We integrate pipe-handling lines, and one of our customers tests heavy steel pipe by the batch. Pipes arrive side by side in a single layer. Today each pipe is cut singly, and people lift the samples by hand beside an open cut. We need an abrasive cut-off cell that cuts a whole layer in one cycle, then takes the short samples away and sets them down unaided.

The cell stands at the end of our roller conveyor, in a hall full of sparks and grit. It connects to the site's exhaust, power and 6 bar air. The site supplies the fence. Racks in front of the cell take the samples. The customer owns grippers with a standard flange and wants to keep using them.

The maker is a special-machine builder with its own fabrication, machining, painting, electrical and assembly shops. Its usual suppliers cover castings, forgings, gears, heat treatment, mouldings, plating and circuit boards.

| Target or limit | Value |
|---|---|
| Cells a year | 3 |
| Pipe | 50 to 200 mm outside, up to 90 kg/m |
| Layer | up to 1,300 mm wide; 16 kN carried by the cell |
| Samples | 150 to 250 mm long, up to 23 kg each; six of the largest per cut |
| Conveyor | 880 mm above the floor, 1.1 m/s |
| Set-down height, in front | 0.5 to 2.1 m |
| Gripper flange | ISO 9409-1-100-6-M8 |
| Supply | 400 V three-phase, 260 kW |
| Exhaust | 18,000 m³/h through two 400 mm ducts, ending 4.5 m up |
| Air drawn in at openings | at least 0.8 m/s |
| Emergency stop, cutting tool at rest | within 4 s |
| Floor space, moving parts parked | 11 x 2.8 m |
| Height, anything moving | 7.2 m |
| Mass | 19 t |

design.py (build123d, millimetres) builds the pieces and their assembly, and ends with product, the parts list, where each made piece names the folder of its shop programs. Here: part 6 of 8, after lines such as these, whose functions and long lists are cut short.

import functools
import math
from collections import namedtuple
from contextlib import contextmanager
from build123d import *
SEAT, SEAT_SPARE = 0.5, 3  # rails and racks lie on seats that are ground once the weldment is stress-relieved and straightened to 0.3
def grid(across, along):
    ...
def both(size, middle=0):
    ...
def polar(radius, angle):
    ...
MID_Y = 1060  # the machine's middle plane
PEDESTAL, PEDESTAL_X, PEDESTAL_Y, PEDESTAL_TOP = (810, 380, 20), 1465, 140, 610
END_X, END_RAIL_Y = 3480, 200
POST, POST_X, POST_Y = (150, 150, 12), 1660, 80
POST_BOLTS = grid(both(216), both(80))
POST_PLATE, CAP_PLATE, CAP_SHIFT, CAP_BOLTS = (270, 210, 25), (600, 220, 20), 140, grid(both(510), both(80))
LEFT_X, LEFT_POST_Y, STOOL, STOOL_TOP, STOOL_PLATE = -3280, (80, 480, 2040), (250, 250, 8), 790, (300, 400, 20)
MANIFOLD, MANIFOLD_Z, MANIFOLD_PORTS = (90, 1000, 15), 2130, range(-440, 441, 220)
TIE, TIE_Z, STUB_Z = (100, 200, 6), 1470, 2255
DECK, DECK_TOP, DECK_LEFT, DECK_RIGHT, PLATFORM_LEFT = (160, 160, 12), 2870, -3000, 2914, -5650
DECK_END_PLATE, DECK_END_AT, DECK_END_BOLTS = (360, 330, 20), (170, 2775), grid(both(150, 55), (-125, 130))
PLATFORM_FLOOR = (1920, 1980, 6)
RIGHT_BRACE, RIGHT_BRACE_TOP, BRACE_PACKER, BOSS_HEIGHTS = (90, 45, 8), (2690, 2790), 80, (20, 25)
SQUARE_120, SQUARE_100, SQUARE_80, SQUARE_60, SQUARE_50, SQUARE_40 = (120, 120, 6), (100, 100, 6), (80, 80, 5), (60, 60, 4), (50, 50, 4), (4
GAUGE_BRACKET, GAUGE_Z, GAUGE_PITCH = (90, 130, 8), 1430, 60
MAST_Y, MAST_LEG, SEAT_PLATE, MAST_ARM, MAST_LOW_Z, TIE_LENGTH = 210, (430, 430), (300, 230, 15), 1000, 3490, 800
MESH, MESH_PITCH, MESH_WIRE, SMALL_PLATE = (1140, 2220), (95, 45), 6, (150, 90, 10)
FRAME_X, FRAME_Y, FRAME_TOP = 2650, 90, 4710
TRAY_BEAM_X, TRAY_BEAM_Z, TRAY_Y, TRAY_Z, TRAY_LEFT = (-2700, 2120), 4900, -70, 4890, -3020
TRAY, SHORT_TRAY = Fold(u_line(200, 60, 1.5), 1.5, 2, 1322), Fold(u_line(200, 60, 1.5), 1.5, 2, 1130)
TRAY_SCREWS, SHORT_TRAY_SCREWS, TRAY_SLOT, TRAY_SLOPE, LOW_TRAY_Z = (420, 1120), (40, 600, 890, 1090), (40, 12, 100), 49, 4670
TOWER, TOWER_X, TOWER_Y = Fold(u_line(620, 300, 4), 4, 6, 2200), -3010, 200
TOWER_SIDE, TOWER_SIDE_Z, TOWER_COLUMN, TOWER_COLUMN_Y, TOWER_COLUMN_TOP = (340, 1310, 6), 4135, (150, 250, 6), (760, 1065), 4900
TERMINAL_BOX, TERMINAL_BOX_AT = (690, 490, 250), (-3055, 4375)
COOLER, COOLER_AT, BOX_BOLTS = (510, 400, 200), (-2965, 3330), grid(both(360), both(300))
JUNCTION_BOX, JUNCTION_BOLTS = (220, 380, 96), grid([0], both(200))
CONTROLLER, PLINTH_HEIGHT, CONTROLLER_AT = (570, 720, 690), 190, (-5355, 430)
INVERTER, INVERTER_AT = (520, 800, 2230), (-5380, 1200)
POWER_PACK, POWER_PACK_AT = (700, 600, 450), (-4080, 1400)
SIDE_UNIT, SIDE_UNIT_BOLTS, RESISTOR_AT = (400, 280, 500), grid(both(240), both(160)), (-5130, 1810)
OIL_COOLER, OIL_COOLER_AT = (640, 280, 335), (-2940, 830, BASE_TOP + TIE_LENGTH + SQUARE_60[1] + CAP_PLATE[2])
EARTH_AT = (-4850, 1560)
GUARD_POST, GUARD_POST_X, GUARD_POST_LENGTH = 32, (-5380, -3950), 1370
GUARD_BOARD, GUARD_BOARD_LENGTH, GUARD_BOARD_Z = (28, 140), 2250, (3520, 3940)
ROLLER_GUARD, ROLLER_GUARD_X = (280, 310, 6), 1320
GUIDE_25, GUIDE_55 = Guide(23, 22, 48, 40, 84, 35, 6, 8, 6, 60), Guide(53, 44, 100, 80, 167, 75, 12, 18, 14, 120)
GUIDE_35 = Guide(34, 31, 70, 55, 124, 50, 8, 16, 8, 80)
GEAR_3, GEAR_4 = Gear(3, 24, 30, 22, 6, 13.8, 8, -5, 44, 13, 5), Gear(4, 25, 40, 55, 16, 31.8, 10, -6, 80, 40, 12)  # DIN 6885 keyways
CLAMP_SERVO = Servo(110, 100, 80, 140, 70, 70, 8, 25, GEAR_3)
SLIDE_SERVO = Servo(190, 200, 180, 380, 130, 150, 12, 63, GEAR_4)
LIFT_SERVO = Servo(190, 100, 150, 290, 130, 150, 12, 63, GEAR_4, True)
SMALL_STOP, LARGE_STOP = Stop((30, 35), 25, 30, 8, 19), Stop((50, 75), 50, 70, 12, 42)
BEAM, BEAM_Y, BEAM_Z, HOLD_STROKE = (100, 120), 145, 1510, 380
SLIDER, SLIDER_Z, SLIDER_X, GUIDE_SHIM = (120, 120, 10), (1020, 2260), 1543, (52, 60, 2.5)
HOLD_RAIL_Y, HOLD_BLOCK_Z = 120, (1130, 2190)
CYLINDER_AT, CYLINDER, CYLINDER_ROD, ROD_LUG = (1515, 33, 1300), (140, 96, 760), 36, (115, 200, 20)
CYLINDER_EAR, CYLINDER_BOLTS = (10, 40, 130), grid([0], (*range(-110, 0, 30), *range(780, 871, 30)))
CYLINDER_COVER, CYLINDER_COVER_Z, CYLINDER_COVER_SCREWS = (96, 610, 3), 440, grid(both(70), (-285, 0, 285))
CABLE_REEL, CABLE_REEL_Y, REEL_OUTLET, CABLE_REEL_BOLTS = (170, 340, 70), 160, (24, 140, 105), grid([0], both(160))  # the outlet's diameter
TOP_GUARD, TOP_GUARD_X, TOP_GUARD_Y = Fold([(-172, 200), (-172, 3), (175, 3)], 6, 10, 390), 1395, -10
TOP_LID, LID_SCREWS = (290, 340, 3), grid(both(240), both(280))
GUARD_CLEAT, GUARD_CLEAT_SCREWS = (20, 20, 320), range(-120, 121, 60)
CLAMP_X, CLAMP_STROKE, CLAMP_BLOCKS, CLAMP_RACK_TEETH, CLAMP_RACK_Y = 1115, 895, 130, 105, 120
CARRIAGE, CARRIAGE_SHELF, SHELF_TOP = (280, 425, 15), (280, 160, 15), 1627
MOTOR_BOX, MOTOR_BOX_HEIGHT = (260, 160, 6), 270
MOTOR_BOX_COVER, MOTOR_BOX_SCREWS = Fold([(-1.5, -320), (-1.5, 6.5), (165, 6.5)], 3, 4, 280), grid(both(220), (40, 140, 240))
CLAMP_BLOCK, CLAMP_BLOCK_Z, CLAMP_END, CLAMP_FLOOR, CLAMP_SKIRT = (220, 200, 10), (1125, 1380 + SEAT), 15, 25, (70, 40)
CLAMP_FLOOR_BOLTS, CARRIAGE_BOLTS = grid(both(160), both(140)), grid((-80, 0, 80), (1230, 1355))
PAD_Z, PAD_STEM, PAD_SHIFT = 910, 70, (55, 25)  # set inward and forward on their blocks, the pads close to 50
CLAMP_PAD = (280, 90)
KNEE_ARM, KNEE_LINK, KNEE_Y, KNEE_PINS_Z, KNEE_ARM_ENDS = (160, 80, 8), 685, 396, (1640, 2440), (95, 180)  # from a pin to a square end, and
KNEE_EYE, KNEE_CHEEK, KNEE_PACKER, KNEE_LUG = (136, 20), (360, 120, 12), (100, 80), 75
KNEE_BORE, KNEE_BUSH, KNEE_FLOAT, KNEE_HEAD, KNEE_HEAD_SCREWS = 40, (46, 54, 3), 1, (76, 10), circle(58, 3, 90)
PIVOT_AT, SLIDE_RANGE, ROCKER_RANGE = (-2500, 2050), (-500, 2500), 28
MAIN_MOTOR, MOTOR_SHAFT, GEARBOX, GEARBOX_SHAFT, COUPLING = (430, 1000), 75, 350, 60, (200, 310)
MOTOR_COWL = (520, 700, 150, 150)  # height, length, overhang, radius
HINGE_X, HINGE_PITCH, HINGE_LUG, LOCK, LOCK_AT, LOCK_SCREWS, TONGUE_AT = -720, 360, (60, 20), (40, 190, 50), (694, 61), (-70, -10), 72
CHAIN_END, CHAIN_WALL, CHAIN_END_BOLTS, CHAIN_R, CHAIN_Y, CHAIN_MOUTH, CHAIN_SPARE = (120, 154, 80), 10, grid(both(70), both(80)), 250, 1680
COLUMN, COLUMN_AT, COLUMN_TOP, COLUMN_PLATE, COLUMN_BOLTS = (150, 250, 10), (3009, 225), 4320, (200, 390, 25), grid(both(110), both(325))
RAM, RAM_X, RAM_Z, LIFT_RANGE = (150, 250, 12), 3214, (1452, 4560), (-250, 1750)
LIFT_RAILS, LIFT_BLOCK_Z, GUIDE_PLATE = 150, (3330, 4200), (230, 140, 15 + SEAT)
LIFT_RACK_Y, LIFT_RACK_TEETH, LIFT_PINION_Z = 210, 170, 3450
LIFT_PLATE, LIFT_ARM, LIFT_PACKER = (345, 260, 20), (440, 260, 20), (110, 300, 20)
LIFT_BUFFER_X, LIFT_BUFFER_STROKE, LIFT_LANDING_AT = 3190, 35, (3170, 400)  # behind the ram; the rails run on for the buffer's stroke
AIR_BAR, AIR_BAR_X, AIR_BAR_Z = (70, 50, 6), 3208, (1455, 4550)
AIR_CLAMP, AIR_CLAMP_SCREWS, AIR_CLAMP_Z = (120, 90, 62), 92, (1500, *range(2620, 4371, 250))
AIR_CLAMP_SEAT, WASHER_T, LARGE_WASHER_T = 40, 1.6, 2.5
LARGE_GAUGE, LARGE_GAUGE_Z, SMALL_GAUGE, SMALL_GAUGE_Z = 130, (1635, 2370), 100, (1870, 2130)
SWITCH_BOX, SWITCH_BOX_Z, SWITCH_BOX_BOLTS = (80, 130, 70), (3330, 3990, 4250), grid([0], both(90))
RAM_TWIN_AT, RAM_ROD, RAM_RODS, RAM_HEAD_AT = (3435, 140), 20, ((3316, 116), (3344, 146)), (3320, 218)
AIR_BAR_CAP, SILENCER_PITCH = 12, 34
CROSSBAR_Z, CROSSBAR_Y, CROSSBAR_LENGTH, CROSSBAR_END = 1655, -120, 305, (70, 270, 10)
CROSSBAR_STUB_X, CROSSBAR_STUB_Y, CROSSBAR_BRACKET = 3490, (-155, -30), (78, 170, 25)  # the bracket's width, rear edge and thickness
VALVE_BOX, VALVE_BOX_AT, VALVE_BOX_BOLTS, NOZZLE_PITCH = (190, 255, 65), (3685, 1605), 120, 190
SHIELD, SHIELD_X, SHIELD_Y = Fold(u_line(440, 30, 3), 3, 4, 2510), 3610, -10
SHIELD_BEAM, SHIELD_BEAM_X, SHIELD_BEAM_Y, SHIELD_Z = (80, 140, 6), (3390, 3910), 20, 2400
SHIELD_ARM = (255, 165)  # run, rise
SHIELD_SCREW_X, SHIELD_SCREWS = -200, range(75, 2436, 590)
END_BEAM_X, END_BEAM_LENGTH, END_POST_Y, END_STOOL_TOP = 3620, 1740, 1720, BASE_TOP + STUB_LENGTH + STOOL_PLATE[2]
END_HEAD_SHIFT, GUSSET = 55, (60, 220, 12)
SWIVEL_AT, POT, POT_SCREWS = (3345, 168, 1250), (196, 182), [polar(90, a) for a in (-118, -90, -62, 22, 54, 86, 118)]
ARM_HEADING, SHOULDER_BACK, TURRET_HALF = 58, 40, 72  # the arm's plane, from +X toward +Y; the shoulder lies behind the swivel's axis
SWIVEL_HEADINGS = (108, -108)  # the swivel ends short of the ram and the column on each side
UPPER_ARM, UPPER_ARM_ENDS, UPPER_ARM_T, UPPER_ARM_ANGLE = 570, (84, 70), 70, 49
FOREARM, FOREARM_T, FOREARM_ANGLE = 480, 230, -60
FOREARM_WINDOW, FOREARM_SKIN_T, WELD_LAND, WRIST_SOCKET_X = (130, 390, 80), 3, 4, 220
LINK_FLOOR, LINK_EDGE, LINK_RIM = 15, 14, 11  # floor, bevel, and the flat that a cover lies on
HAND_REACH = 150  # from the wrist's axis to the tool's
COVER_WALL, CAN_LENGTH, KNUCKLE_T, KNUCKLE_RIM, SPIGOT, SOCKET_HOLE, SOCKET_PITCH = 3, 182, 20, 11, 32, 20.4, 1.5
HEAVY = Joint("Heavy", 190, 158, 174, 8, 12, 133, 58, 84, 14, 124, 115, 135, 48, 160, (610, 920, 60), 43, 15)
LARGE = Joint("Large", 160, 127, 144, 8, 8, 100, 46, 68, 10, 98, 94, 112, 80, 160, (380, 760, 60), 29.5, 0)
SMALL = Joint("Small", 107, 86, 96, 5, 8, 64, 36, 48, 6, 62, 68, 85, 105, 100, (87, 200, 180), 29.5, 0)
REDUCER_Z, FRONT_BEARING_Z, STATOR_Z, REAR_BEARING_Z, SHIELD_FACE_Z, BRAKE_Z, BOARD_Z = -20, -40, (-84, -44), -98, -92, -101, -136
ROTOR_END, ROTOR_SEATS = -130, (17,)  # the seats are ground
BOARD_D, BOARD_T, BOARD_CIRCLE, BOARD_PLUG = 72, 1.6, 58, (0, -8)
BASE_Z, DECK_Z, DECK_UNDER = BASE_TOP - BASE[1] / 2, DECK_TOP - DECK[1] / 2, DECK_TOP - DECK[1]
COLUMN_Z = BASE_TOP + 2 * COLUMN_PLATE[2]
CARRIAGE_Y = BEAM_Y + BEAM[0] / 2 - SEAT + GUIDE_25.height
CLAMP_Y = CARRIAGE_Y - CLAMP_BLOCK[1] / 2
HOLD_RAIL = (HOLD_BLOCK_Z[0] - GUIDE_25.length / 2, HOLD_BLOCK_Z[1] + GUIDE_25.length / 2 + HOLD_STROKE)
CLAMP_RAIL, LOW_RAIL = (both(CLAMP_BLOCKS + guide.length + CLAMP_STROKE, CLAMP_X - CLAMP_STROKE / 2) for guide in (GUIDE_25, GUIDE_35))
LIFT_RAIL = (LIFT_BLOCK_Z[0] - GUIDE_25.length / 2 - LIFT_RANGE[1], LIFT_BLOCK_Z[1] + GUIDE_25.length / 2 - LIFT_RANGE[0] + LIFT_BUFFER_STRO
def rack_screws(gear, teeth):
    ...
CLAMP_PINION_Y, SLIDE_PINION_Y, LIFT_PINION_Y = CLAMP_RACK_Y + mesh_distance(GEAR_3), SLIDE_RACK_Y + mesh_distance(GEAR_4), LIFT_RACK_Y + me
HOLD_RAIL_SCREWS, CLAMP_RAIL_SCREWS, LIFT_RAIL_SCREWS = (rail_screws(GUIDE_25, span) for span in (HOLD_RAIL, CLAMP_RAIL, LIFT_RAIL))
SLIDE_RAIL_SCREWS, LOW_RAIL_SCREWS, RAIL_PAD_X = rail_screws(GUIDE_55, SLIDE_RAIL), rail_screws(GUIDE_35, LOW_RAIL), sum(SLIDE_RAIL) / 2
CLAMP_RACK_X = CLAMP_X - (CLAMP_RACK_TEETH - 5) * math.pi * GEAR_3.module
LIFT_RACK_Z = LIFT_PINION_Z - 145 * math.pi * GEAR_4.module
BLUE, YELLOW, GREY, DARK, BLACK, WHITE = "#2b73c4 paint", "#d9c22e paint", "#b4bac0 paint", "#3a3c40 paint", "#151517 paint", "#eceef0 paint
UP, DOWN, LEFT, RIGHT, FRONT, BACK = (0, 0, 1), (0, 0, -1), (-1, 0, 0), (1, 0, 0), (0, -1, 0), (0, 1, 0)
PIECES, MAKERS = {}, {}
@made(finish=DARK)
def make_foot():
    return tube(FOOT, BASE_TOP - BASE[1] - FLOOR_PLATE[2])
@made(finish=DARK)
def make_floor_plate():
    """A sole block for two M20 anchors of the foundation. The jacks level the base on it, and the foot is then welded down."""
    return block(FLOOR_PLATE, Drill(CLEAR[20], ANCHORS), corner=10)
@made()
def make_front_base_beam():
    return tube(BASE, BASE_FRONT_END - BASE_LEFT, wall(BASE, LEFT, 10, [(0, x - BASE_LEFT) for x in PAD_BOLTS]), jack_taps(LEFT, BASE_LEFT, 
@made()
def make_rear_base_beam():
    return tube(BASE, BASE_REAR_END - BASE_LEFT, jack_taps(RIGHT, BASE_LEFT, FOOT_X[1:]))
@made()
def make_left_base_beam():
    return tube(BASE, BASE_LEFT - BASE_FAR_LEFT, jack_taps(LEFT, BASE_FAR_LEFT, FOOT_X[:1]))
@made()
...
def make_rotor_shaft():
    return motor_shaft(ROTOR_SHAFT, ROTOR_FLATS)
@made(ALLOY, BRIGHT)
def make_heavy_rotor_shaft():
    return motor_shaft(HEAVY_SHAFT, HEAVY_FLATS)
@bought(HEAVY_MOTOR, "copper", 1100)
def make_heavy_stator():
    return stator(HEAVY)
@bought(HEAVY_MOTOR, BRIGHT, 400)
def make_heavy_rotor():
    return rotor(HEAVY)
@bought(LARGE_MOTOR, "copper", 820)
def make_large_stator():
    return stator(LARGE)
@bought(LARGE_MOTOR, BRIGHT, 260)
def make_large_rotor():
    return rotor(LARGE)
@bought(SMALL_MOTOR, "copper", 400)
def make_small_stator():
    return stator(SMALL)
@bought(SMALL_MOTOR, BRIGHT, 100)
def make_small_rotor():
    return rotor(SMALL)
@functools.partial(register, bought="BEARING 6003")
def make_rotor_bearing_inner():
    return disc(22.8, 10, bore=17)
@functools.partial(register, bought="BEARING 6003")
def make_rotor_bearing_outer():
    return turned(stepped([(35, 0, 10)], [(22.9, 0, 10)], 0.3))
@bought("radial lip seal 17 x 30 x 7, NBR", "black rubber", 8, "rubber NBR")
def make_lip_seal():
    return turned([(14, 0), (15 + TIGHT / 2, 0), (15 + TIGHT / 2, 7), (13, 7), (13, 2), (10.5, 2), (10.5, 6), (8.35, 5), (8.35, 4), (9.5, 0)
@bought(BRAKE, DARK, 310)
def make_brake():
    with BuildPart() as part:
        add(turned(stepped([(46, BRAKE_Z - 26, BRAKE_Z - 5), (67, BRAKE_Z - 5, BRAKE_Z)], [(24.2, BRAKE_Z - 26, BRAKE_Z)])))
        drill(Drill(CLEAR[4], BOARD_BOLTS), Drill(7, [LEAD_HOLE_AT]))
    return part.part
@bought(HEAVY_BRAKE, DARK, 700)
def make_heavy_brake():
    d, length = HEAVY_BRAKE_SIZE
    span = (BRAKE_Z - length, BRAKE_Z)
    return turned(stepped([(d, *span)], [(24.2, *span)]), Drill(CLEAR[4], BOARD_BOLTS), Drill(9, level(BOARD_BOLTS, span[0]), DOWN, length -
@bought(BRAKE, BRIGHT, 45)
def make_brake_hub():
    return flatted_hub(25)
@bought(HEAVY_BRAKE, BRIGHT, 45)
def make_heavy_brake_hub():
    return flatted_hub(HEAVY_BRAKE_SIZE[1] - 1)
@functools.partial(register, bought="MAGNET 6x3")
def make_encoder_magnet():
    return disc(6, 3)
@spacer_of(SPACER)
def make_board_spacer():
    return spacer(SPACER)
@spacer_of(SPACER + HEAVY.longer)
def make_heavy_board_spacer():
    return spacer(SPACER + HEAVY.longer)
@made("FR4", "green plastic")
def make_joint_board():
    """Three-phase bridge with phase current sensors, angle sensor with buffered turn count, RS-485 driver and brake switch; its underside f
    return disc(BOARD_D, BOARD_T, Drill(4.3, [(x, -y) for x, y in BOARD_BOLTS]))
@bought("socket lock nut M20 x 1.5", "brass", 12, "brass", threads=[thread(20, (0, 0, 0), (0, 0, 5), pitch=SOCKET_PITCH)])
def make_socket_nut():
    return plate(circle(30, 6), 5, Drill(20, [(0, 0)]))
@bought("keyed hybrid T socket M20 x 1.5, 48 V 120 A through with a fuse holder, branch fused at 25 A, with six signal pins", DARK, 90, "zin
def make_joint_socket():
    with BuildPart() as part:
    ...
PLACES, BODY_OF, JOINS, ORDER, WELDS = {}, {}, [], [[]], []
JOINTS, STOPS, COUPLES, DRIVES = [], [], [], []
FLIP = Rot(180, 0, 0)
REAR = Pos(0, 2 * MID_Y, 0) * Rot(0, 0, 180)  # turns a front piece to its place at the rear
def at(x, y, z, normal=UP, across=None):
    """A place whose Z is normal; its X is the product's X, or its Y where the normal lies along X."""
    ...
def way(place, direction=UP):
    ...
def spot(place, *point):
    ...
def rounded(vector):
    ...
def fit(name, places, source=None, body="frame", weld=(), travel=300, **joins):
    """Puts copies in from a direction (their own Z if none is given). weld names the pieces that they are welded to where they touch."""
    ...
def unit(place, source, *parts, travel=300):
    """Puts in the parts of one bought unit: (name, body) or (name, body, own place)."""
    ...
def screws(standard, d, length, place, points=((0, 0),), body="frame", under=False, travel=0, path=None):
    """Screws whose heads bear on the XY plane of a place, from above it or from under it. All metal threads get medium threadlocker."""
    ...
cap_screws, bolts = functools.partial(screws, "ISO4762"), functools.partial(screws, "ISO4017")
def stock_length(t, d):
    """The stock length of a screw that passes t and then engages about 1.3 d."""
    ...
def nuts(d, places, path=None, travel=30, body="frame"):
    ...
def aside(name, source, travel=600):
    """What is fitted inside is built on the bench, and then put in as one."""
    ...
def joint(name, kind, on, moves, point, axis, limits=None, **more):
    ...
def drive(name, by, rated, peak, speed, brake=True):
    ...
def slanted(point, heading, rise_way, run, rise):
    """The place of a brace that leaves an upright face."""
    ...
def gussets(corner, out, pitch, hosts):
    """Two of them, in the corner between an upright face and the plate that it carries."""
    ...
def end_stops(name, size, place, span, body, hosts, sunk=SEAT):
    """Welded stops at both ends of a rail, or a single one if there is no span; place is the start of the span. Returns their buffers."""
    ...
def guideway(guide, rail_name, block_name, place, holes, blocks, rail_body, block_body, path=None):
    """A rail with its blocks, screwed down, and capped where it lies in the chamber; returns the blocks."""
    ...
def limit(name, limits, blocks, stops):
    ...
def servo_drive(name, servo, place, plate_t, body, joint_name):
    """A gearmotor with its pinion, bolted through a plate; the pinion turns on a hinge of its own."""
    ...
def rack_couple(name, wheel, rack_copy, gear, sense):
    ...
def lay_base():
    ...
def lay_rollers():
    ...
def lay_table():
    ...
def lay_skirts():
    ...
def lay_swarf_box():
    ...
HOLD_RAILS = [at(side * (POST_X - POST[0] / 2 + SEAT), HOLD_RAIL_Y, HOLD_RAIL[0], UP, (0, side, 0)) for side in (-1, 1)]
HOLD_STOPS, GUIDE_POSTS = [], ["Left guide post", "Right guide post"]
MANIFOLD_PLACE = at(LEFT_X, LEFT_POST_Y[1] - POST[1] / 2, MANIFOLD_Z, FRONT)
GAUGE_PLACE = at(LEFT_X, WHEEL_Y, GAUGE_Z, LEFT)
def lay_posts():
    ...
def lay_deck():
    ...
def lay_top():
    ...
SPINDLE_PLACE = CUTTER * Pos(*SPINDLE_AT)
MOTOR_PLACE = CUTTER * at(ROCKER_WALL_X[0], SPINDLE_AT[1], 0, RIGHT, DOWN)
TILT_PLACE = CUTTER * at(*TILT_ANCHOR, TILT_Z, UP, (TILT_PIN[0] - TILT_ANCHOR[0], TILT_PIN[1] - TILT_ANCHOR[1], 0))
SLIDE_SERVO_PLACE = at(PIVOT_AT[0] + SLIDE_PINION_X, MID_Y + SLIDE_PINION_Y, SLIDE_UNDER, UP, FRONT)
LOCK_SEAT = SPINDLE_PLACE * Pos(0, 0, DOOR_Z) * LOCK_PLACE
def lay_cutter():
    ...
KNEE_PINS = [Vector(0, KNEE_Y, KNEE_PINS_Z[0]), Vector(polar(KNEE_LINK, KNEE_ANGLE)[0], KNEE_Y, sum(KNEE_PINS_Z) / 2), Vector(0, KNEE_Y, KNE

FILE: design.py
def lay_clamp(side, body, stops):
    x = side * CLAMP_X
    joint(body, "slide", "hold-down", body, (x, CARRIAGE_Y, BEAM_Z), (-side, 0, 0), (0, CLAMP_STROKE))
    guideway(GUIDE_35, "Low rail", "Low block", LOW_CLAMP_RAILS[side > 0], LOW_RAIL_SCREWS, both(CLAMP_BLOCKS, CLAMP_X - LOW_RAIL[0]), "hold-down", body)
    blocks = guideway(GUIDE_25, "Clamp rail", "Guide block", CLAMP_RAILS[side > 0], CLAMP_RAIL_SCREWS, both(CLAMP_BLOCKS, CLAMP_X - CLAMP_RAIL[0]), "hold-down", body)
    limit(body, (CLAMP_STROKE, 0), blocks, stops)
    top = BEAM_Z + BEAM[1] / 2 - SEAT
    teeth = fit("Clamp rack", at(side * CLAMP_RACK_X, CLAMP_RACK_Y, top + GEAR_3.width / 2, (side, 0, 0)), UP, "hold-down")
    cap_screws(8, 40, at(side * CLAMP_RACK_X, CLAMP_RACK_Y + GEAR_3.screw_at, top + GEAR_3.width), [(side * s, 0) for s in rack_screws(GEAR_3, CLAMP_RACK_TEETH)], "hold-down")
    back, column = at(x, CARRIAGE_Y + CARRIAGE[2], CARRIAGE_Z, FRONT), lambda z: at(x, CLAMP_Y, z)
    low, high = CLAMP_BLOCK_Z
    with aside(body + " block", DOWN):
        fit("Clamp block", column(low), body=body)
        fit("Clamp head", column(high), UP, body, ["Clamp block"])
        fit("Clamp skirt", column(high + CLAMP_END) * Pos(0, (CLAMP_SKIRT[0] - CLAMP_BLOCK[1]) / 2), UP, body, ["Clamp head"])
        fit("Clamp flange", column(low - CLAMP_END), DOWN, body, ["Clamp block"])
    for point in LOW_BLOCK_BOLTS:
        cap_screws(GUIDE_35.screw, 30, column(high), [point], body, under=True, travel=400)
    with aside(body + " pad", DOWN):
        fit("Clamp floor", column(low - CLAMP_END - CLAMP_FLOOR), DOWN, body)
        fit("Pad stem", column(PAD_Z + CLAMP_PAD[1]) * Pos(-side * PAD_SHIFT[0], -PAD_SHIFT[1]), DOWN, body, ["Clamp floor"])
        fit("Clamp pad", column(PAD_Z) * Pos(-side * PAD_SHIFT[0], -PAD_SHIFT[1]), DOWN, body, ["Pad stem"])
    for point in CLAMP_FLOOR_BOLTS:
        cap_screws(12, 40, column(low - CLAMP_END - CLAMP_FLOOR), [point], body, under=True)
    with aside(body, BACK):
        fit("Carriage plate", back, body=body)
        fit("Carriage shelf", at(x, CARRIAGE_SHELF_Y, SHELF_TOP - CARRIAGE_SHELF[2]), FRONT, body, ["Carriage plate"])
        fit("Motor box", at(x, MOTOR_BOX_Y, SHELF_TOP), UP, body, ["Carriage shelf"])
        parts, wheel = servo_drive("Clamp servo", CLAMP_SERVO, at(x, CLAMP_PINION_Y, SHELF_TOP, DOWN, FRONT), CARRIAGE_SHELF[2], body, body)
    cap_screws(6, 22, back, REAR_BLOCK_BOLTS, body, under=True)
    cap_screws(10, 30, back * Pos(0, -CARRIAGE_Z), CARRIAGE_BOLTS, body, under=True)
    face = MOTOR_BOX_Y - MOTOR_BOX[1] / 2
    fit("Motor box cover", at(x - MOTOR_BOX_COVER.length / 2, face, SHELF_TOP + MOTOR_BOX_HEIGHT, RIGHT), FRONT, body)
    bolts(6, 12, at(x, face - MOTOR_BOX_COVER.t, SHELF_TOP, FRONT), MOTOR_BOX_SCREWS, body)
    rack_couple(body, wheel, teeth, GEAR_3, -side)
    drive(body, parts, 2400, 4800, 280)


CLAMP_RAILS = [at(side * CLAMP_RAIL[0], BEAM_Y + BEAM[0] / 2 - SEAT, BEAM_Z, (side, 0, 0), (0, 0, -side)) for side in (-1, 1)]
LOW_CLAMP_RAILS = [at(side * LOW_RAIL[0], BEAM_Y, BEAM_Z - BEAM[1] / 2 + SEAT, (side, 0, 0), (0, -side, 0)) for side in (-1, 1)]
CABLE_REELS = [at(side * (TOP_GUARD_X + TOP_GUARD.line[0][0] + TOP_GUARD.t / 2), TOP_GUARD_Y + CABLE_REEL_Y, DECK_UNDER - CAP_PLATE[2] - TOP_LID_Z, (side, 0, 0), (0, side, 0)) for side in (-1, 1)]


def lay_hold_down():
    body = "hold-down"
    joint(body, "slide", "frame", body, (0, HOLD_RAIL_Y, BEAM_Z), UP, (0, HOLD_STROKE))
    for place in HOLD_RAILS:
        blocks = guideway(GUIDE_25, "Hold rail", "Guide block", place, HOLD_RAIL_SCREWS, [z - HOLD_RAIL[0] for z in HOLD_BLOCK_Z], "frame", body)
    limit(body, (0, HOLD_STROKE), blocks, HOLD_STOPS[1])
    with aside(body, FRONT):
        beam = fit("Hold beam", at(-BEAM_HALF, BEAM_Y, BEAM_Z, RIGHT), UP, body)
        for side, name in ((-1, "Left slider"), (1, "Right slider")):
            fit(name, at(side * SLIDER_X, BEAM_Y, SLIDER_Z[0], UP, (0, side, 0)), (side, 0, 0), body, [beam])
            fit("Rod lug", at(side * ROD_LUG_X, ROD_LUG_Y, SLIDER_Z[1]), body=body, weld=[name])
        knee_fork(KNEE_PINS[0], DOWN, body, beam)
        stops = [end_stops("Small", SMALL_STOP, place, CLAMP_RAIL, body, [beam]) for place in CLAMP_RAILS]
        lay_clamp(-1, "left clamp", stops[0])
        lay_clamp(1, "right clamp", stops[1])
    for side in (-1, 1):
        for z in HOLD_BLOCK_Z:
            fit("Guide shim", at(side * SLIDER_X, HOLD_RAIL_Y, z, (side, 0, 0)), FRONT, body)
            cap_screws(6, 20, at(side * BEAM_HALF, HOLD_RAIL_Y, z, (-side, 0, 0)), block_bolts(GUIDE_25, 0, 0), body, travel=200)
        guard = at(side * ROLLER_GUARD_X, PEDESTAL_Y - PEDESTAL[1] / 2 + 8, PEDESTAL_TOP + ROLLER_GUARD[1] / 2, FRONT)
        fit("Guard plate", [guard, REAR * guard], weld=["Pedestal top"])
        place = at(side * CYLINDER_AT[0], *CYLINDER_AT[1:])
        cylinder = unit(turn := place * Rot(0, 0, 90 - 90 * side), FRONT, ("Hold cylinder", "frame"), ("Hold rod", body), travel=130)
        bolts(10, 20, turn * at(CYLINDER[0] / 2 - CYLINDER_EAR[0], 0, 0, RIGHT), CYLINDER_BOLTS, under=True)
        bolts(20, 45, place * Pos(0, 0, ROD_TOP + ROD_LUG[2]), body=body)
        face = place * at(0, -CYLINDER[1] / 2, CYLINDER_COVER_Z, FRONT)
        fit("Cylinder cover", face)
        bolts(6, 12, face * Pos(0, 0, CYLINDER_COVER[2]), CYLINDER_COVER_SCREWS)
        cleat_z = DECK_UNDER - CAP_PLATE[2] - GUARD_CLEAT[1] / 2
        fit("Guard cleat", at(side * TOP_GUARD_X - GUARD_CLEAT[2] / 2, TOP_GUARD_Y + TOP_GUARD.t + GUARD_CLEAT[0] / 2, cleat_z, RIGHT), FRONT, weld=["Cap plate"])
        with aside(f"{'right' if side > 0 else 'left'} top guard", FRONT, 300):
            fit("Top guard", at(side * TOP_GUARD_X, TOP_GUARD_Y, DECK_UNDER - CAP_PLATE[2] - TOP_GUARD.length * (side > 0), (0, 0, side), (side, 0, 0)), FRONT)
            fit("Cable reel", CABLE_REELS[side > 0], travel=120)
            bolts(8, 20, CABLE_REELS[side > 0] * Pos(0, 0, -TOP_GUARD.t), CABLE_REEL_BOLTS, under=True)
        bolts(8, 20, at(side * TOP_GUARD_X, TOP_GUARD_Y, cleat_z, FRONT), grid(GUARD_CLEAT_SCREWS, [0]))
        lid = at(side * TOP_GUARD_X, TOP_GUARD_Y, DECK_UNDER - CAP_PLATE[2] - TOP_GUARD.length + TOP_LID_Z, FRONT)
        fit("Top lid", lid)
        bolts(6, 12, lid * Pos(0, 0, TOP_LID[2]), LID_SCREWS)
    drive(body, cylinder, 40000, 67000, 100)  # both cylinders pull, and their holding valves are the brake; one is named


def knee_fork(pin, toward, body, host):
    """Two lugs on a packer that stands out behind a beam."""
    packer = fit("Knee packer", at(pin.X, pin.Y + KNEE_HALF, pin.Z + toward[2] * (KNEE_LUG + KNEE_PACKER[1] / 2), FRONT), DOWN, body, [host], travel=200)
    for z in (-KNEE_HALF, KNEE_ARM[1] / 2):
        fit("Knee lug", at(*pin, FRONT, toward) * Pos(0, 0, z), FRONT, body, [packer], travel=40)


def knee_arm(name, body, start, end, eyes):
    """A box arm from one pin toward the next, with a pair of eyes at each (pin, other pin). Returns the eyes and the places of their bushes."""
    along, seats = (end - start).normalized(), []
    arm = fit(name, at(*(start + along * KNEE_ARM_ENDS[0]), tuple(along), tuple(along.cross(Vector(BACK)))), body=body)
    for pin, other in eyes:
        for out in (FRONT, BACK):
            face = at(*pin, out, tuple(other - pin)) * Pos(0, 0, KNEE_EYE_OUT)
            seats.append((fit("Knee eye", face * Pos(0, 0, -KNEE_EYE[1]), body=body, weld=[arm]), face))
    return seats


def lay_knee():
    low, knee, high = KNEE_PINS
    with aside("upper knee", [(0, 0, -200), (0, -600, 0)]):
        seats = knee_arm("Upper knee link", "upper knee", high, knee, [(high, knee)])
        for z, source in ((KNEE_ARM[1] / 2, FRONT), (-KNEE_HALF, BACK)):
            fit("Knee cheek", at(*knee, FRONT, tuple(high - knee)) * Pos(0, 0, z), source, "upper knee", ["Upper knee link"])
        for eye, place in seats:
            fit("Knee bush", place, body="upper knee", travel=40, press=eye)
    with aside("lower knee", [(-420, 0, 0), (0, 0, 50), (0, -600, 0)]):
        for eye, place in knee_arm("Lower knee link", "lower knee", low, knee, [(low, knee), (knee, low)]):
            fit("Knee bush", place, body="lower knee", travel=40, press=eye)
    for pin, toward, body in ((high, UP, "frame"), (knee, tuple(high - knee), "upper knee"), (low, DOWN, "hold-down")):
        head = at(*pin, FRONT, toward) * Pos(0, 0, KNEE_HALF)
        fit("Knee axle", head, body=body)
        cap_screws(6, 20, head * Pos(0, 0, KNEE_HEAD[1]), KNEE_HEAD_SCREWS, body)
    joint("upper knee", "hinge", "frame", "upper knee", high, BACK)
    joint("lower knee", "hinge", "upper knee", "lower knee", knee, BACK)


SWITCH_BOXES = [at(COLUMN_AT[0] + side[0] * COLUMN[0] / 2, COLUMN_AT[1] + side[1] * COLUMN[1] / 2, z, side) for side, z in zip((FRONT, LEFT, FRONT), SWITCH_BOX_Z)]
LIFT_SERVO_PLACE = at(LIFT_FLANGE_X, LIFT_PINION_Y, LIFT_PINION_Z, LEFT, FRONT)
CROSSBAR_END_PLACE = at(CROSSBAR_X + CROSSBAR_LENGTH, CROSSBAR_Y, CROSSBAR_Z + 15, RIGHT)
NOZZLES = [CROSSBAR_END_PLACE * Pos(0, z, CROSSBAR_END[2]) for z in both(NOZZLE_PITCH)]
BLAST_PLACE = at(VALVE_BOX_AT[0], CROSSBAR_Y + SQUARE_50[0] / 2, VALVE_BOX_AT[1], BACK, LEFT)
PURGE_PLACE = at(SWIVEL_AT[0] + PURGE_AT[0], SWIVEL_AT[1] + PURGE_AT[1], RAM_Z[0])


def lay_lift():
    face, y, arm_top = COLUMN_AT[0] + COLUMN[0] / 2, COLUMN_AT[1], LIFT_PINION_Z + LIFT_ARM[1] / 2
    joint("lift", "slide", "frame", "ram", (RAM_X, y, LIFT_PINION_Z), UP, LIFT_RANGE, after={"swivel": ARM_HEADING + 90})  # above 650 the arm must face the front, clear of the end beam
    with aside("column", RIGHT, 150):
        fit("Column foot", at(*COLUMN_AT, COLUMN_Z - COLUMN_PLATE[2]))
        fit("Column", at(*COLUMN_AT, COLUMN_Z), weld=["Column foot"])
        fit("Guide plate", [at(face, y, z, RIGHT) for z in LIFT_BLOCK_Z], weld=["Column"])
        fit("Lift packer", at(COLUMN_AT[0], y + COLUMN[1] / 2, LIFT_PINION_Z, BACK), weld=["Column"])
        fit("Lift arm", at(LIFT_FLANGE_X - LIFT_ARM[0] / 2, LIFT_ARM_Y, LIFT_PINION_Z, BACK), weld=["Lift packer"])
        fit("Lift plate", at(LIFT_FLANGE_X - LIFT_PLATE[2], LIFT_PLATE_Y, LIFT_PINION_Z, RIGHT), weld=["Lift arm"])
        landing = fit("Small plate", at(*LIFT_LANDING_AT, arm_top), weld=["Lift arm"])
    bolts(20, 45, at(*COLUMN_AT, COLUMN_Z), COLUMN_BOLTS, path=[(0, 0, 500), (1500, 0, 0)])
    cap_screws(10, 30, at(DECK_RIGHT, *DECK_END_AT, RIGHT), DECK_END_BOLTS, under=True)
    with aside("end post", UP):
        fit("Post plate", at(END_X, END_POST_Y, END_STOOL_TOP))
        fit("End post", at(END_X, END_POST_Y, END_STOOL_TOP + POST_PLATE[2]), weld=["Post plate"])
        head = SHIELD_Z - SQUARE_120[1] - SEAT_PLATE[2]
        fit("Seat plate", at(END_X + END_HEAD_SHIFT, END_POST_Y, head), weld=["End post"])
        gussets((END_X + POST[0] / 2, END_POST_Y, head), RIGHT, 90, ["End post", "Seat plate"])
    bolts(20, 45, at(END_X, END_POST_Y, END_STOOL_TOP + POST_PLATE[2]), POST_BOLTS)
    fit("End beam", at(END_BEAM_X, SHIELD_BEAM_Y + SHIELD_BEAM[0] / 2, SHIELD_Z - SQUARE_120[1] / 2, BACK), UP, weld=["Seat plate"])
    parts, wheel = servo_drive("Lift servo", LIFT_SERVO, LIFT_SERVO_PLACE, LIFT_PLATE[2], "frame", "lift")
    rails = [at(RAM_X - RAM[0] / 2 + SEAT, rail_y, LIFT_RAIL[0], UP, BACK) for rail_y in both(LIFT_RAILS, y)]
    front = y - RAM[1] / 2
    with aside("ram", FRONT):
        ram = fit("Ram", at(RAM_X, y, RAM_Z[0]), body="ram")
        fit("Ram foot", at(*SWIVEL_AT[:2], RAM_Z[0] - 20), DOWN, "ram", [ram])
        fit("Ram twin", at(*RAM_TWIN_AT, RAM_Z[0]), RIGHT, "ram", ["Ram foot"])
        fit("Crossbar bracket", at(RAM_X + RAM[0] / 2, 0, CROSSBAR_Z - SQUARE_60[1] / 2 - CROSSBAR_BRACKET[2]), FRONT, "ram", [ram])
        fit("Ram rod", [at(*point, RAM_Z[0]) for point in RAM_RODS], UP, "ram", ["Ram foot"])
        fit("Seat plate", at(*RAM_HEAD_AT, RAM_Z[1]), UP, "ram", [ram, "Ram twin", "Ram rod"])
        fit("Crossbar stub", at(CROSSBAR_STUB_X, CROSSBAR_STUB_Y[0], CROSSBAR_Z, BACK), UP, "ram", ["Crossbar bracket"])
        fit("Crossbar", at(CROSSBAR_X, CROSSBAR_Y, CROSSBAR_Z, RIGHT), body="ram", weld=["Crossbar stub"])
        fit("Crossbar end", CROSSBAR_END_PLACE, body="ram", weld=["Crossbar"])
        stops = end_stops("Small", SMALL_STOP, rails[1], None, "ram", [ram])  # going up, the ram's weight helps to stop it
        lowest = at(LIFT_BUFFER_X, y + RAM[1] / 2, arm_top + SMALL_PLATE[2] - LIFT_RANGE[0], DOWN, LEFT)
        stops += end_stops("Large", LARGE_STOP, lowest, None, "ram", [ram], 0)
        for place in rails:
            blocks = guideway(GUIDE_25, "Lift rail", "Guide block", place, LIFT_RAIL_SCREWS, [z - LIFT_RAIL[0] for z in LIFT_BLOCK_Z], "ram", "frame")
        teeth = fit("Lift rack", at(RAM_X + (RAM[0] + GEAR_4.width) / 2 - SEAT, LIFT_RACK_Y, LIFT_RACK_Z, UP, BACK), RIGHT, "ram")
        cap_screws(10, 55, at(RAM_X + RAM[0] / 2 - SEAT + GEAR_4.width, LIFT_RACK_Y + GEAR_4.screw_at, LIFT_RACK_Z, RIGHT), grid([0], rack_screws(GEAR_4, LIFT_RACK_TEETH)), "ram")
        fit("Nozzle", NOZZLES, body="ram", travel=20)
        fit("Blast unit", BLAST_PLACE, body="ram", travel=100)
        bolts(8, 70, BLAST_PLACE * Pos(0, 0, -SQUARE_50[0]), VALVE_BOX_TAPS.points, "ram", under=True)
        bar_top = at(AIR_BAR_X, front - AIR_BAR[1] / 2, AIR_BAR_Z[1])
        with aside("air bar", FRONT):
            fit("Air bar", at(AIR_BAR_X, front - AIR_BAR[1] / 2, AIR_BAR_Z[0]), body="ram")
            fit("Air bar cap", bar_top, body="ram", weld=["Air bar"])
            fit("Silencer", [bar_top * Pos(x, 0, AIR_BAR_CAP) for x in both(SILENCER_PITCH)], body="ram", travel=20)
        fit("Air bar clamp", [at(AIR_BAR_X, front, z, FRONT) for z in AIR_CLAMP_Z], body="ram")
        seat, points = at(AIR_BAR_X, front - AIR_CLAMP_SEAT, 0, FRONT), grid(both(AIR_CLAMP_SCREWS), AIR_CLAMP_Z)
        fit("Washer", [seat * Pos(*p) for p in points], body="ram", travel=40)
        cap_screws(6, 50, seat * Pos(0, 0, WASHER_T), points, "ram")
        for name, heights in (("Large regulator", LARGE_GAUGE_Z), ("Small regulator", SMALL_GAUGE_Z)):
            fit(name, [at(AIR_BAR_X, front - AIR_BAR[1], z, FRONT) for z in heights], body="ram")
    for z, point in grid(LIFT_BLOCK_Z, LIFT_BLOCK_BOLTS):
        cap_screws(6, 22, at(face, y, z, RIGHT), [point], under=True, travel=200)
    fit("Shield beam", at(SHIELD_BEAM_X[0], SHIELD_BEAM_Y, SHIELD_Z - SHIELD_BEAM[1] / 2, RIGHT), FRONT, weld=["End beam"])
    fit("Shield post", at(LIFT_FLANGE_X + SQUARE_60[0] / 2, SHIELD_Y + SHIELD.t + SQUARE_60[1] / 2, SHIELD_Z), FRONT, weld=["Shield beam", "Lift plate"])
    fit("Shield", at(SHIELD_X, SHIELD_Y, SHIELD_Z), FRONT, weld=["Shield beam", "Shield post"])
    bolts(6, 12, at(SHIELD_X + SHIELD_SCREW_X, SHIELD_Y, SHIELD_Z, FRONT), grid([0], SHIELD_SCREWS))
    bar_y, bar_z = SHIELD_Y + 15, SHIELD_Z + SHIELD.length - SQUARE_50[1] / 2
    fit("Crossbar", at(SHIELD_EDGE - CROSSBAR_LENGTH, bar_y, bar_z, RIGHT), UP, weld=["Shield"])
    under = bar_z - SQUARE_50[1] / 2
    fit("Shield arm", slanted((SHIELD_EDGE, bar_y, under - SHIELD_ARM[1]), LEFT, UP, *SHIELD_ARM), FRONT, weld=["Crossbar", "Shield"])
    limit("lift", LIFT_RANGE[::-1], (blocks[0], landing), stops)
    rack_couple("lift", wheel, teeth, GEAR_4, 1)
    drive("lift", parts, 7400, 14800, 490)


ARM_OUT, ARM_ACROSS = (Vector(*polar(1, ARM_HEADING + turn)) for turn in (0, 90))


def in_plane(point, angle, side=1):
    """A place in the arm's plane, its X at an angle above level."""
    out, up = polar(1, angle)
    return at(*point, tuple(ARM_ACROSS * side), tuple(ARM_OUT * out + Vector(0, 0, up)))


# Each drive's place: the face of its reducer's flange, Z toward the output.
SWIVEL = at(*SWIVEL_AT, DOWN)
TURRET = at(*spot(SWIVEL, 0, 0, LARGE.out_z), DOWN, tuple(-ARM_ACROSS))
SHOULDER = TURRET * at(HEAVY.offset, SHOULDER_BACK, TURRET_DROP, RIGHT, DOWN)
UPPER_PLACE = in_plane(spot(SHOULDER, 0, 0, HEAVY.out_z), UPPER_ARM_ANGLE, -1)
FORE_PLACE = in_plane(spot(UPPER_PLACE, UPPER_ARM, 0, LINK_FLOOR - LARGE.out_z), FOREARM_ANGLE)
ELBOW = FORE_PLACE * Pos(0, 0, LINK_FLOOR) * FLIP
WRIST = FORE_PLACE * Pos(FOREARM, 0, FOREARM_T - LINK_FLOOR)
HAND = in_plane(spot(WRIST, 0, 0, SMALL.out_z), -90)
ROLL = HAND * at(SMALL.offset, -HAND_REACH, -HAND_RETURN, RIGHT, UP)
TOOL = ROLL * Pos(0, 0, SMALL.out_z)

SOCKETS = {
    "swivel": at(SWIVEL_AT[0] + SWIVEL_SOCKET_AT[0], SWIVEL_AT[1] + SWIVEL_SOCKET_AT[1], RAM_Z[0], UP, FRONT),
    "shoulder": SHOULDER * FLIP * Pos(0, 0, CAN_LENGTH + HEAVY.longer),
    "elbow": FORE_PLACE * Pos(0, 0, FOREARM_T + COVER_WALL),
    "wrist": FORE_PLACE * Pos(WRIST_SOCKET_X, 0, FOREARM_T),
    "roll": ROLL * FLIP * Pos(0, 0, CAN_LENGTH),
}


def joint_drive(name, size, place, output, case, driven):
    """One arm drive, built on the bench and screwed to the body case; output is the place of the face that it turns."""
    kind, fast = size.kind, name + " rotor"
    own = lambda piece: f"Heavy {piece.lower()}" if size is HEAVY else piece
    z, out, back = lambda v: place * Pos(0, 0, v), way(place), way(place, DOWN)
    with aside(name + " drive", back, 250):
        housing = fit(f"{kind} motor housing", place, body=case)
        fixed = fit(f"{kind} stator", place, back, case, travel=80, glue=housing)
        with aside(fast, back, 130):
            shaft = fit(own("Rotor shaft"), place, body=fast)
            magnets = fit(f"{kind} rotor", place, back, fast, travel=100, glue=shaft)
            rings = []
            for seat, source in ((FRONT_BEARING_Z, out), (REAR_BEARING_Z, back)):
                rings.append(unit(z(seat), source, ("Rotor bearing inner", fast), ("Rotor bearing outer", case), travel=60))
        for (inner, outer), seat in zip(rings, (housing, fit(f"{kind} end shield", place, back, case, travel=60))):
            JOINS.extend([[inner, shaft, "press"], [outer, seat, "glue"]])  # retaining compound on the outer rings
        cap_screws(4, 16, z(BRAKE_Z), shield_bolts(size), case, under=True)
        fit("Lip seal", z(-27), out, case, travel=40, press=housing)
        JOINS.append([unit(place, back, (own("Brake"), case), (own("Brake hub"), fast), travel=60)[1], shaft, "glue"])  # the flat drives it
        fit(own("Board spacer"), [z(BRAKE_Z - 5) * Pos(*p) * FLIP for p in BOARD_BOLTS], body=case, travel=60)
        fit("Encoder magnet", z(ROTOR_END - size.longer) * FLIP, body=fast, travel=20, glue=shaft)
        fit("Joint board", z(BOARD_Z - size.longer) * FLIP, body=case, travel=30)
        cap_screws(4, 10, z(BOARD_Z - size.longer - BOARD_T), BOARD_BOLTS, case, under=True)
        _, slow, wave = unit(place, out, (f"{kind} circular spline", case), (f"{kind} flexspline", driven, output * Pos(0, 0, -size.out_z)), (f"{kind} wave generator", fast), travel=40)
        JOINS.append([wave, shaft, "glue"])
    cap_screws(size.screw, stock_length(8 - REDUCER_Z, size.screw), z(REDUCER_Z - 8), flange_bolts(size), case, under=True)
    joint(fast, "hinge", case, fast, spot(place, 0, 0, FRONT_BEARING_Z), out)
    COUPLES.append({"follows": fast, "drive": name, "ratio": -size.ratio, "between": [wave, slow], "unit": True})
    drive(name, (fixed, magnets), *size.rating)


def with_socket(name, place, socket, body, source, wall):
    """A cover, with its socket held by a nut inside."""
    with aside(name.lower(), source, 220):
        fit(name, place, body=body)
        fit("Joint socket", SOCKETS[socket], body=body, travel=30)
        fit("Socket nut", SOCKETS[socket] * FLIP * Pos(0, 0, wall), body=body, travel=180)


def canned_drive(name, size, place, output, can, body, driven):
    """A drive on a knuckle's ring, under its can."""
    joint_drive(name, size, place, output, body, driven)
    with_socket(can, place * FLIP, name, body, way(place, DOWN), 8)
    screws("TAPPING", 3.5, 25, place * Pos(0, 0, LINK_FLOOR), can_bolts(size), body)


def cover(name, place, points, body, socket=None):
    if socket:
        with_socket(name, place, socket, body, way(place), COVER_WALL)
    else:
        fit(name, place, body=body, travel=100)
    cap_screws(4, 10, place * Pos(0, 0, COVER_WALL), points, body)


def lay_arm():
    fold = UPPER_ARM_ANGLE - FOREARM_ANGLE
    joint("swivel", "hinge", "ram", "turret", TURRET.position, DOWN, [ARM_HEADING - heading for heading in SWIVEL_HEADINGS])
    joint("shoulder", "hinge", "turret", "upper arm", UPPER_PLACE.position, ARM_ACROSS, (-10, 160), after={"lift": 500, "swivel": -10})
    joint("elbow", "hinge", "upper arm", "forearm", FORE_PLACE.position, ARM_ACROSS, (-115 - fold, 140 - fold), after={"lift": 500, "shoulder": 70})
    joint("wrist", "hinge", "forearm", "hand", HAND.position, ARM_ACROSS, (-50, 150))
    joint("roll", "hinge", "hand", "tool", TOOL.position, DOWN, (-180, 180))
    fit("Joint socket", SOCKETS["swivel"], body="ram", travel=30)  # its leads hang through the foot, and are plugged in before the pot goes up
    with aside("swivel pot", DOWN, 250):
        fit("Swivel pot", at(*SWIVEL_AT), body="ram")
        joint_drive("swivel", LARGE, SWIVEL, TURRET, "ram", "turret")
        with aside("turret", DOWN, 100):
            fit("Turret plate", TURRET, body="turret")
            fit("Turret ring", SHOULDER, DOWN, "turret", ["Turret plate"])
        cap_screws(LARGE.out_screw, 30, TURRET * Pos(0, 0, KNUCKLE_T), output_bolts(LARGE), "turret")
        canned_drive("shoulder", HEAVY, SHOULDER, UPPER_PLACE, "Turret can", "turret", "upper arm")
    cap_screws(8, 40, at(*SWIVEL_AT[:2], RAM_Z[0]), POT_SCREWS, "ram")
    fit("Upper arm", UPPER_PLACE, body="upper arm")
    cap_screws(HEAVY.out_screw, 45, UPPER_PLACE * Pos(0, 0, LINK_FLOOR), output_bolts(HEAVY), "upper arm")
    with aside("forearm", [ARM_ACROSS * 20, ARM_OUT * 900]):
        fit("Forearm", FORE_PLACE, body="forearm")
        for place in (FORE_PLACE * Pos(0, 0, LINK_FLOOR), FORE_PLACE * Pos(0, 0, FOREARM_T - LINK_FLOOR) * FLIP):
            fit("Forearm skin", place, ARM_ACROSS, "forearm", ["Forearm", "Forearm skin"])
        fit("Forearm cheek", FORE_PLACE * Pos(0, 0, FOREARM_T - LINK_FLOOR), body="forearm", weld=["Forearm skin"])
        fit("Joint socket", SOCKETS["wrist"], body="forearm", travel=30)
        joint_drive("elbow", LARGE, ELBOW, UPPER_PLACE * Pos(UPPER_ARM, 0), "forearm", "upper arm")
        joint_drive("wrist", SMALL, WRIST, HAND, "forearm", "hand")
        cover("Forearm cover", FORE_PLACE * FLIP, FOREARM_SCREWS, "forearm")
        cover("Elbow lid", FORE_PLACE * Pos(0, 0, FOREARM_T), ELBOW_LID_SCREWS, "forearm", "elbow")
        with aside("hand", ARM_ACROSS, 400):
            fit("Hand plate", HAND, body="hand")
            fit("Hand ring", ROLL, body="hand", travel=60)
            cap_screws(SMALL.out_screw, 30, ROLL * Pos(0, 0, LINK_FLOOR), grid([HAND_RETURN + KNUCKLE_T / 2], HAND_BOLTS), "hand")
            canned_drive("roll", SMALL, ROLL, TOOL, "Hand can", "hand", "tool")
        cap_screws(SMALL.out_screw, 30, HAND * Pos(0, 0, KNUCKLE_T), output_bolts(SMALL), "hand")
    cap_screws(LARGE.out_screw, 30, UPPER_PLACE * Pos(0, 0, LINK_FLOOR), output_bolts(LARGE, UPPER_ARM), "upper arm")
    cover("Upper arm cover", UPPER_PLACE * Pos(0, 0, UPPER_ARM_T), UPPER_SCREWS, "upper arm")
    fit("Cable holder", [UPPER_PLACE * Pos(x, 0, UPPER_ARM_T + COVER_WALL) for x in CLIP_X], body="upper arm", travel=10)
    fit("Tool flange", TOOL, body="tool", travel=60)
    cap_screws(6, 20, TOOL * Pos(0, 0, 10), output_bolts(SMALL), "tool")
    fit("Magnet gripper", TOOL * Pos(0, 0, TOOL_T), body="tool", travel=60)
    cap_screws(8, 40, TOOL * Pos(0, 0, TOOL_T + 25), MAGNET_BOLTS, "tool")


SLOPE_TRAY = at(TRAY_LEFT + 4 * TRAY.length + 5, TRAY_Y, TRAY_Z, (polar(1, TRAY_SLOPE)[0], 0, -polar(1, TRAY_SLOPE)[1]), BACK)
JUNCTION = at(-FRAME_X, MAST_Y + SQUARE_100[1] / 2, TOWER_SIDE_Z - TOWER_SIDE[1] / 2 - JUNCTION_BOX[1] / 2 - 10, BACK)
STOP_PLACE = at(LEFT_X - TIE[0] / 2, sum(LEFT_POST_Y[:2]) / 2, TIE_Z, LEFT)
POST_BUTTONS = [at(POST_X, POST_Y - POST[1] / 2, FRONT_BUTTON_Z, FRONT, UP), *[REAR * at(x, POST_Y - POST[1] / 2, BUTTON_Z, FRONT, UP) for x in both(2 * POST_X)],
                at(END_X + POST[0] / 2, END_POST_Y, BUTTON_Z, RIGHT, UP)]  # at the infeed
GAUGES = [GAUGE_PLACE * Pos(0, y, GAUGE_BRACKET[2]) for y in both(GAUGE_PITCH)]


def lay_electrics():
    hosts = ["Tray beam", "Tower post", "Hanger", "Frame tube", "Column"]
    trays = [("Cable tray", at(TRAY_LEFT + k * (TRAY.length + 1), TRAY_Y, TRAY_Z, RIGHT), [("Tray arm", s, 0) for s in TRAY_SCREWS]) for k in range(4)]
    trays += [("Short tray", SLOPE_TRAY, [("Column tray arm", s, out) for s, out in zip(SHORT_TRAY_SCREWS[1::2], (FRAME_OUT, 0))]),
              ("Short tray", at(-FRAME_X - SHORT_TRAY_SCREWS[0], TRAY_Y, LOW_TRAY_Z, RIGHT), [("Tray arm", s, 0) for s in SHORT_TRAY_SCREWS[::2]])]
    for name, place, arms in trays:
        for arm, s, out in arms:
            fit(arm, place * at(TRAY_ARM_Y - TRAY_Y - out, -SQUARE_40[1] / 2, s, RIGHT, UP), FRONT, weld=hosts)
        fit(name, place, FRONT)
        bolts(6, 12, place * at(-70, TRAY.t, 0, BACK), [(0, -s) for arm, s, out in arms])
    for name, (x, z) in (("Terminal box", TERMINAL_BOX_AT), ("Io box", COOLER_AT)):
        fit(name, at(x, TOWER_Y, z, FRONT))
        bolts(8, 20, at(x, TOWER_Y + TOWER.t, z, FRONT), BOX_BOLTS, under=True)
    fit("Junction box", JUNCTION, [(0, 400, 0), (0, 0, 2500)])
    bolts(6, 12, JUNCTION * Pos(0, 0, 6), JUNCTION_BOLTS)
    floor = DECK_TOP + PLATFORM_FLOOR[2]
    tiers = [at(*CONTROLLER_AT, floor + PLINTH_HEIGHT + k * CONTROLLER[2]) for k in range(3)]
    unit(at(*CONTROLLER_AT, floor), UP, ("Controller plinth", "frame"), ("Controller stack", "frame", tiers[0]), *[("Controller panel", "frame", tier) for tier in tiers])
    fit("Inverter cabinet", at(*INVERTER_AT, floor))
    fit("Power pack", at(*POWER_PACK_AT, floor))
    fit("Braking resistor", at(*RESISTOR_AT, floor))
    fit("Oil cooler", at(*OIL_COOLER_AT), LEFT, travel=1000)
    for point in CAP_BOLTS:
        cap_screws(12, 40, at(*OIL_COOLER_AT) * Pos(0, 0, -CAP_PLATE[2]), [point], under=True)
    bolts(12, 25, at(*FLOOR_AT, DECK_TOP), FLOOR_BOLTS, under=True)
    fit("Guard post", [at(x, -GUARD_POST / 2, DECK_UNDER) for x in GUARD_POST_X], FRONT, weld=["Platform beam"])
    for z in GUARD_BOARD_Z:
        fit("Guard board", at(PLATFORM_LEFT, GUARD_BOARD[0] / 2, z, RIGHT), LEFT, travel=2400)
        bolts(8, 70, at(0, -GUARD_POST, z, FRONT), grid(GUARD_POST_X, [0]))
        nuts(8, [at(x, GUARD_BOARD[0], z, BACK) for x in GUARD_POST_X])
    for place in SWITCH_BOXES:
        fit("Switch box", place, travel=100)
        cap_screws(6, 20, place * Pos(0, 0, 10), SWITCH_BOX_BOLTS, path=[way(place) * 90, (0, -1000, 0)])
    fit("Service unit", [MANIFOLD_PLACE * Pos(0, z, MANIFOLD[2]) for z in MANIFOLD_PORTS], travel=30)
    for place in (STOP_PLACE, *POST_BUTTONS):
        fit("Stop button", place)
        bolts(6, 12, place * Pos(0, 0, 6), STOP_BUTTON_BOLTS)
    fit("Sensor", GAUGES)
    fit("Socket nut", [gauge * FLIP * Pos(0, 0, GAUGE_BRACKET[2]) for gauge in GAUGES])
    fit("High boss", at(*EARTH_AT, floor), weld=["Platform floor"])
    fit("Earth lug", at(*EARTH_AT, floor + BOSS_HEIGHTS[1]))
    bolts(16, 25, at(*EARTH_AT, floor + BOSS_HEIGHTS[1] + 5))


def lay_out():
    for stage in (lay_base, lay_rollers, lay_table, lay_skirts, lay_posts, lay_deck, lay_top, lay_cutter, lay_hold_down, lay_knee, lay_lift, lay_arm, lay_electrics, lay_swarf_box):
        stage()

@functools.cache
def bounds(label):
    name, _, number = label.rpartition("-")
    box = MAKERS[name]().bounding_box(optimal=False)
    corners = [tuple(spot(PLACES[name][int(number) - 1], x, y, z)) for x in (box.min.X, box.max.X) for y in (box.min.Y, box.max.Y) for z in (box.min.Z, box.max.Z)]
    return [(min(c), max(c)) for c in zip(*corners)]


def welded():
    """MAG fillet and butt welds, wherever a copy meets one of the pieces named for it."""
    shared = lambda a, b: sorted(min(p[1], q[1]) - max(p[0], q[0]) for p, q in zip(bounds(a), bounds(b)))
    return [[a, b, "weld"] for a, others in WELDS for b in others if shared(a, b)[0] > -0.3 and shared(a, b)[1] > 2]


# ================================================================ cables and hoses

def cable(d, finish, *stations):
    """A run through corners, bent at four diameters. A body's name holds for the points after it."""
    points, body = [], "frame"
    for station in stations:
        if isinstance(station, str):
            body = station
        else:
            points.append((body, Vector(*station)))
    legs = [b[1] - a[1] for a, b in zip(points, points[1:])]
    through = [(*points[0], legs[0])]
    for (body, point), come, go in zip(points[1:], legs, legs[1:]):
        back = min(max(4 * d * math.tan(math.radians(come.get_angle(go)) / 2), 2 * d), 0.48 * come.length, 0.48 * go.length)
        through += [(body, point - come.normalized() * back, come), (body, point + go.normalized() * back, go)]
    through.append((*points[-1], legs[-1]))
    return {"d": d, "finish": finish, "through": [[body, [round(c, 1) for c in point], rounded(along.normalized())] for body, point, along in through]}


RUBBER, ORANGE, SIGNAL, EARTH, PIPE = "black rubber", "#d9622b plastic", "#a9adb2 plastic", "#8fb82e plastic", "chrome"


def chain_run(y, out):
    """Along the energy chain, from its fixed end to its moving one, out from its middle line."""
    x = PIVOT_AT[0] + CHAIN_MOUTH
    centre, r = Vector(x + (SLIDE_RANGE[0] - CHAIN_SPARE) / 2, y, CHAIN_LOW_Z + CHAIN_END[2] / 2 + CHAIN_R), CHAIN_R + out
    bend = [centre + Vector(a, 0, b) for a, b in (polar(r / math.cos(math.radians(7.5)), 262.5 - 15 * k) for k in range(12))]
    return [(CHAIN_FIXED_X, y, centre.Z - r), *bend, "slide", (x, y, centre.Z + r)]


def to_slide(y, out, level_z):
    """From above the deck down behind the chain, through it, and down beside the slide plate."""
    x, drop, run = -1840 + (1750 - y), 1830 + out, chain_run(y, out)
    return [(x - 200, drop, level_z), (x - 200, drop, 2660), (x, drop, 2400), (x, drop, run[0][2]), (x, y, run[0][2]), *run, (PIVOT_AT[0] + 175 + out, y, run[-1][2])]


def cutter_cables():
    """From the platform to the slide, in a closed energy chain; the hoses wear fire sleeves. The chain's links are drawn as its four edges"""
    top, x = DECK_TOP + PLATFORM_FLOOR[2], PIVOT_AT[0]
    inverter, valves = INVERTER_AT[0] + INVERTER[0] / 2 + 18, POWER_PACK_AT[0] + 300
    junction_y, junction_z = spot(JUNCTION, 0, 0, JUNCTION_BOX[0]).Y, JUNCTION.position.Z
    cooler = Vector(OIL_COOLER_AT) - Vector(OIL_COOLER[0] / 2, 0, 0)
    terminal = spot(MOTOR_PLACE, 0, 0, -MAIN_MOTOR[1] - MOTOR_COWL[2]) - Vector(0, 0, 55)
    runs = [cable(45, RUBBER, (inverter, 880, z), (-4600, 880, z), (-3700, 570, z), (-3050, 570, z), (-2950, 850, z + 110), (-FRAME_X, 850, z + 110), (-FRAME_X, junction_y, z + 110)) for z in (3100, 3160)]
    runs += [cable(CHAIN_WALL, DARK, *chain_run(y, out)) for y, out in grid(both(CHAIN_END[1] - CHAIN_WALL, CHAIN_Y), both(CHAIN_END[2] - CHAIN_WALL))]
    for k, (d, finish) in enumerate(((18, EARTH), (22, RUBBER), (22, RUBBER), (22, RUBBER), (12, ORANGE)), -1):  # earth; three phases; encoder and guard lock
        y, z, lane, cross, end = 1648 + 24 * k, junction_z + 60 + 30 * k, 900 + 26 * k, 2295 - 26 * k, terminal + Vector(0, 26 * k - 40, 0)
        loop = [(end.X + a, lane, end.Z + b) for a, b in ((20, 400), (-190, 360), (-270, 200), (-260, 20))]
        runs.append(cable(d, finish, (-FRAME_X + 30, junction_y, z), (-FRAME_X + 30, 640 + 30 * k, z), (-2500, 800 + 30 * k, 3040 + 30 * k), *to_slide(y, 15, 3040 + 30 * k), (x + 190, y, cross), (x + 190, lane, cross),
                          (x - 50, lane, cross), "rocker", (x - 560, lane, 2130), *loop, end - Vector(140, 0, 0), end))
    lock = spot(LOCK_SEAT, 0, -LOCK[1] / 2, -LOCK[2] / 2)
    runs.append(cable(6, SIGNAL, "rocker", (x - 600, MID_Y, 2055), (x - 600, MID_Y, 2085), (x - 300, 860, 2085), (x - 100, 860, 2160), (x + 1400, 860, 2160), (lock.X + 70, 700, lock.Z - 30), (lock.X + 70, lock.Y, lock.Z - 30), lock))
    servo = spot(SLIDE_SERVO_PLACE, 0, 0.2 * SLIDE_SERVO.motor, -SLIDE_SERVO.gear_length - SLIDE_SERVO.motor_length - 14)
    runs.append(cable(14, ORANGE, (inverter, 1000, 3060), (-3600, 1000, 3060), (-3600, 1650, 3060), *to_slide(1738, 15, 3170), (x + 190, 1738, 2180), (x + 190, 1510, 2180), (x + 190, 1510, 1760), (servo.X, servo.Y, 1760), servo))
    for k, along in enumerate((110, 490)):
        port, y, z, cross = spot(TILT_PLACE, along, 0, -48), 1625 + 24 * k, top + POWER_PACK[2] + 60 + 40 * k, 2400 - 250 * k
        runs.append(cable(14, RUBBER, (valves, 1460, z), (-3600, 1460, z), *to_slide(y, -15, 3220 + 30 * k), (x + 160, y, cross), (x + 160, 1540, cross), "tilt cylinder", (port.X, 1540, port.Z), port))
        y, cross, port = 1690 + 34 * k, 2250 - 34 * k, spot(SPINDLE_PLACE, 100 * k - 50, GEARBOX / 2, 0)  # gear oil, to the cooler and back
        start, (rise, *chain) = cooler + Vector(0, -60 - 40 * k, 100 + 90 * k), to_slide(y, -15, 0)[3:]
        runs.append(cable(22, ORANGE, start, start - Vector(110, 0, 0), (start.X - 110, rise[1], start.Z), (*rise[:2], start.Z), rise, *chain, (x + 160, y, cross), (x + 160, MID_Y + 34 * k, cross),
                          "rocker", (port.X, MID_Y + 34 * k, 2100), port + Vector(0, 34 * k, 0)))
    plug = spot(TILT_PLACE, 160, 0, -48)
    runs.append(cable(6, SIGNAL, "slide", servo, (servo.X, servo.Y, 1800), (servo.X + 250, 1480, 1800), (servo.X + 250, 1480, 2120), (x + 260, 1480, 2120), "tilt cylinder", (plug.X, 1480, plug.Z), plug))
    resistor = Vector(RESISTOR_AT[0] + 130, RESISTOR_AT[1] - SIDE_UNIT[1] / 2, top + 300)
    runs.append(cable(20, RUBBER, (inverter, 1540, resistor.Z), (resistor.X, 1540, resistor.Z), resistor))
    end = cooler + Vector(0, 60, 55)
    return [*runs, cable(10, RUBBER, (inverter, 1060, 2950), (-3640, 1060, 2950), (-3640, 1900, 2950), (-3640, 1900, end.Z), (-3640, end.Y, end.Z), end)]
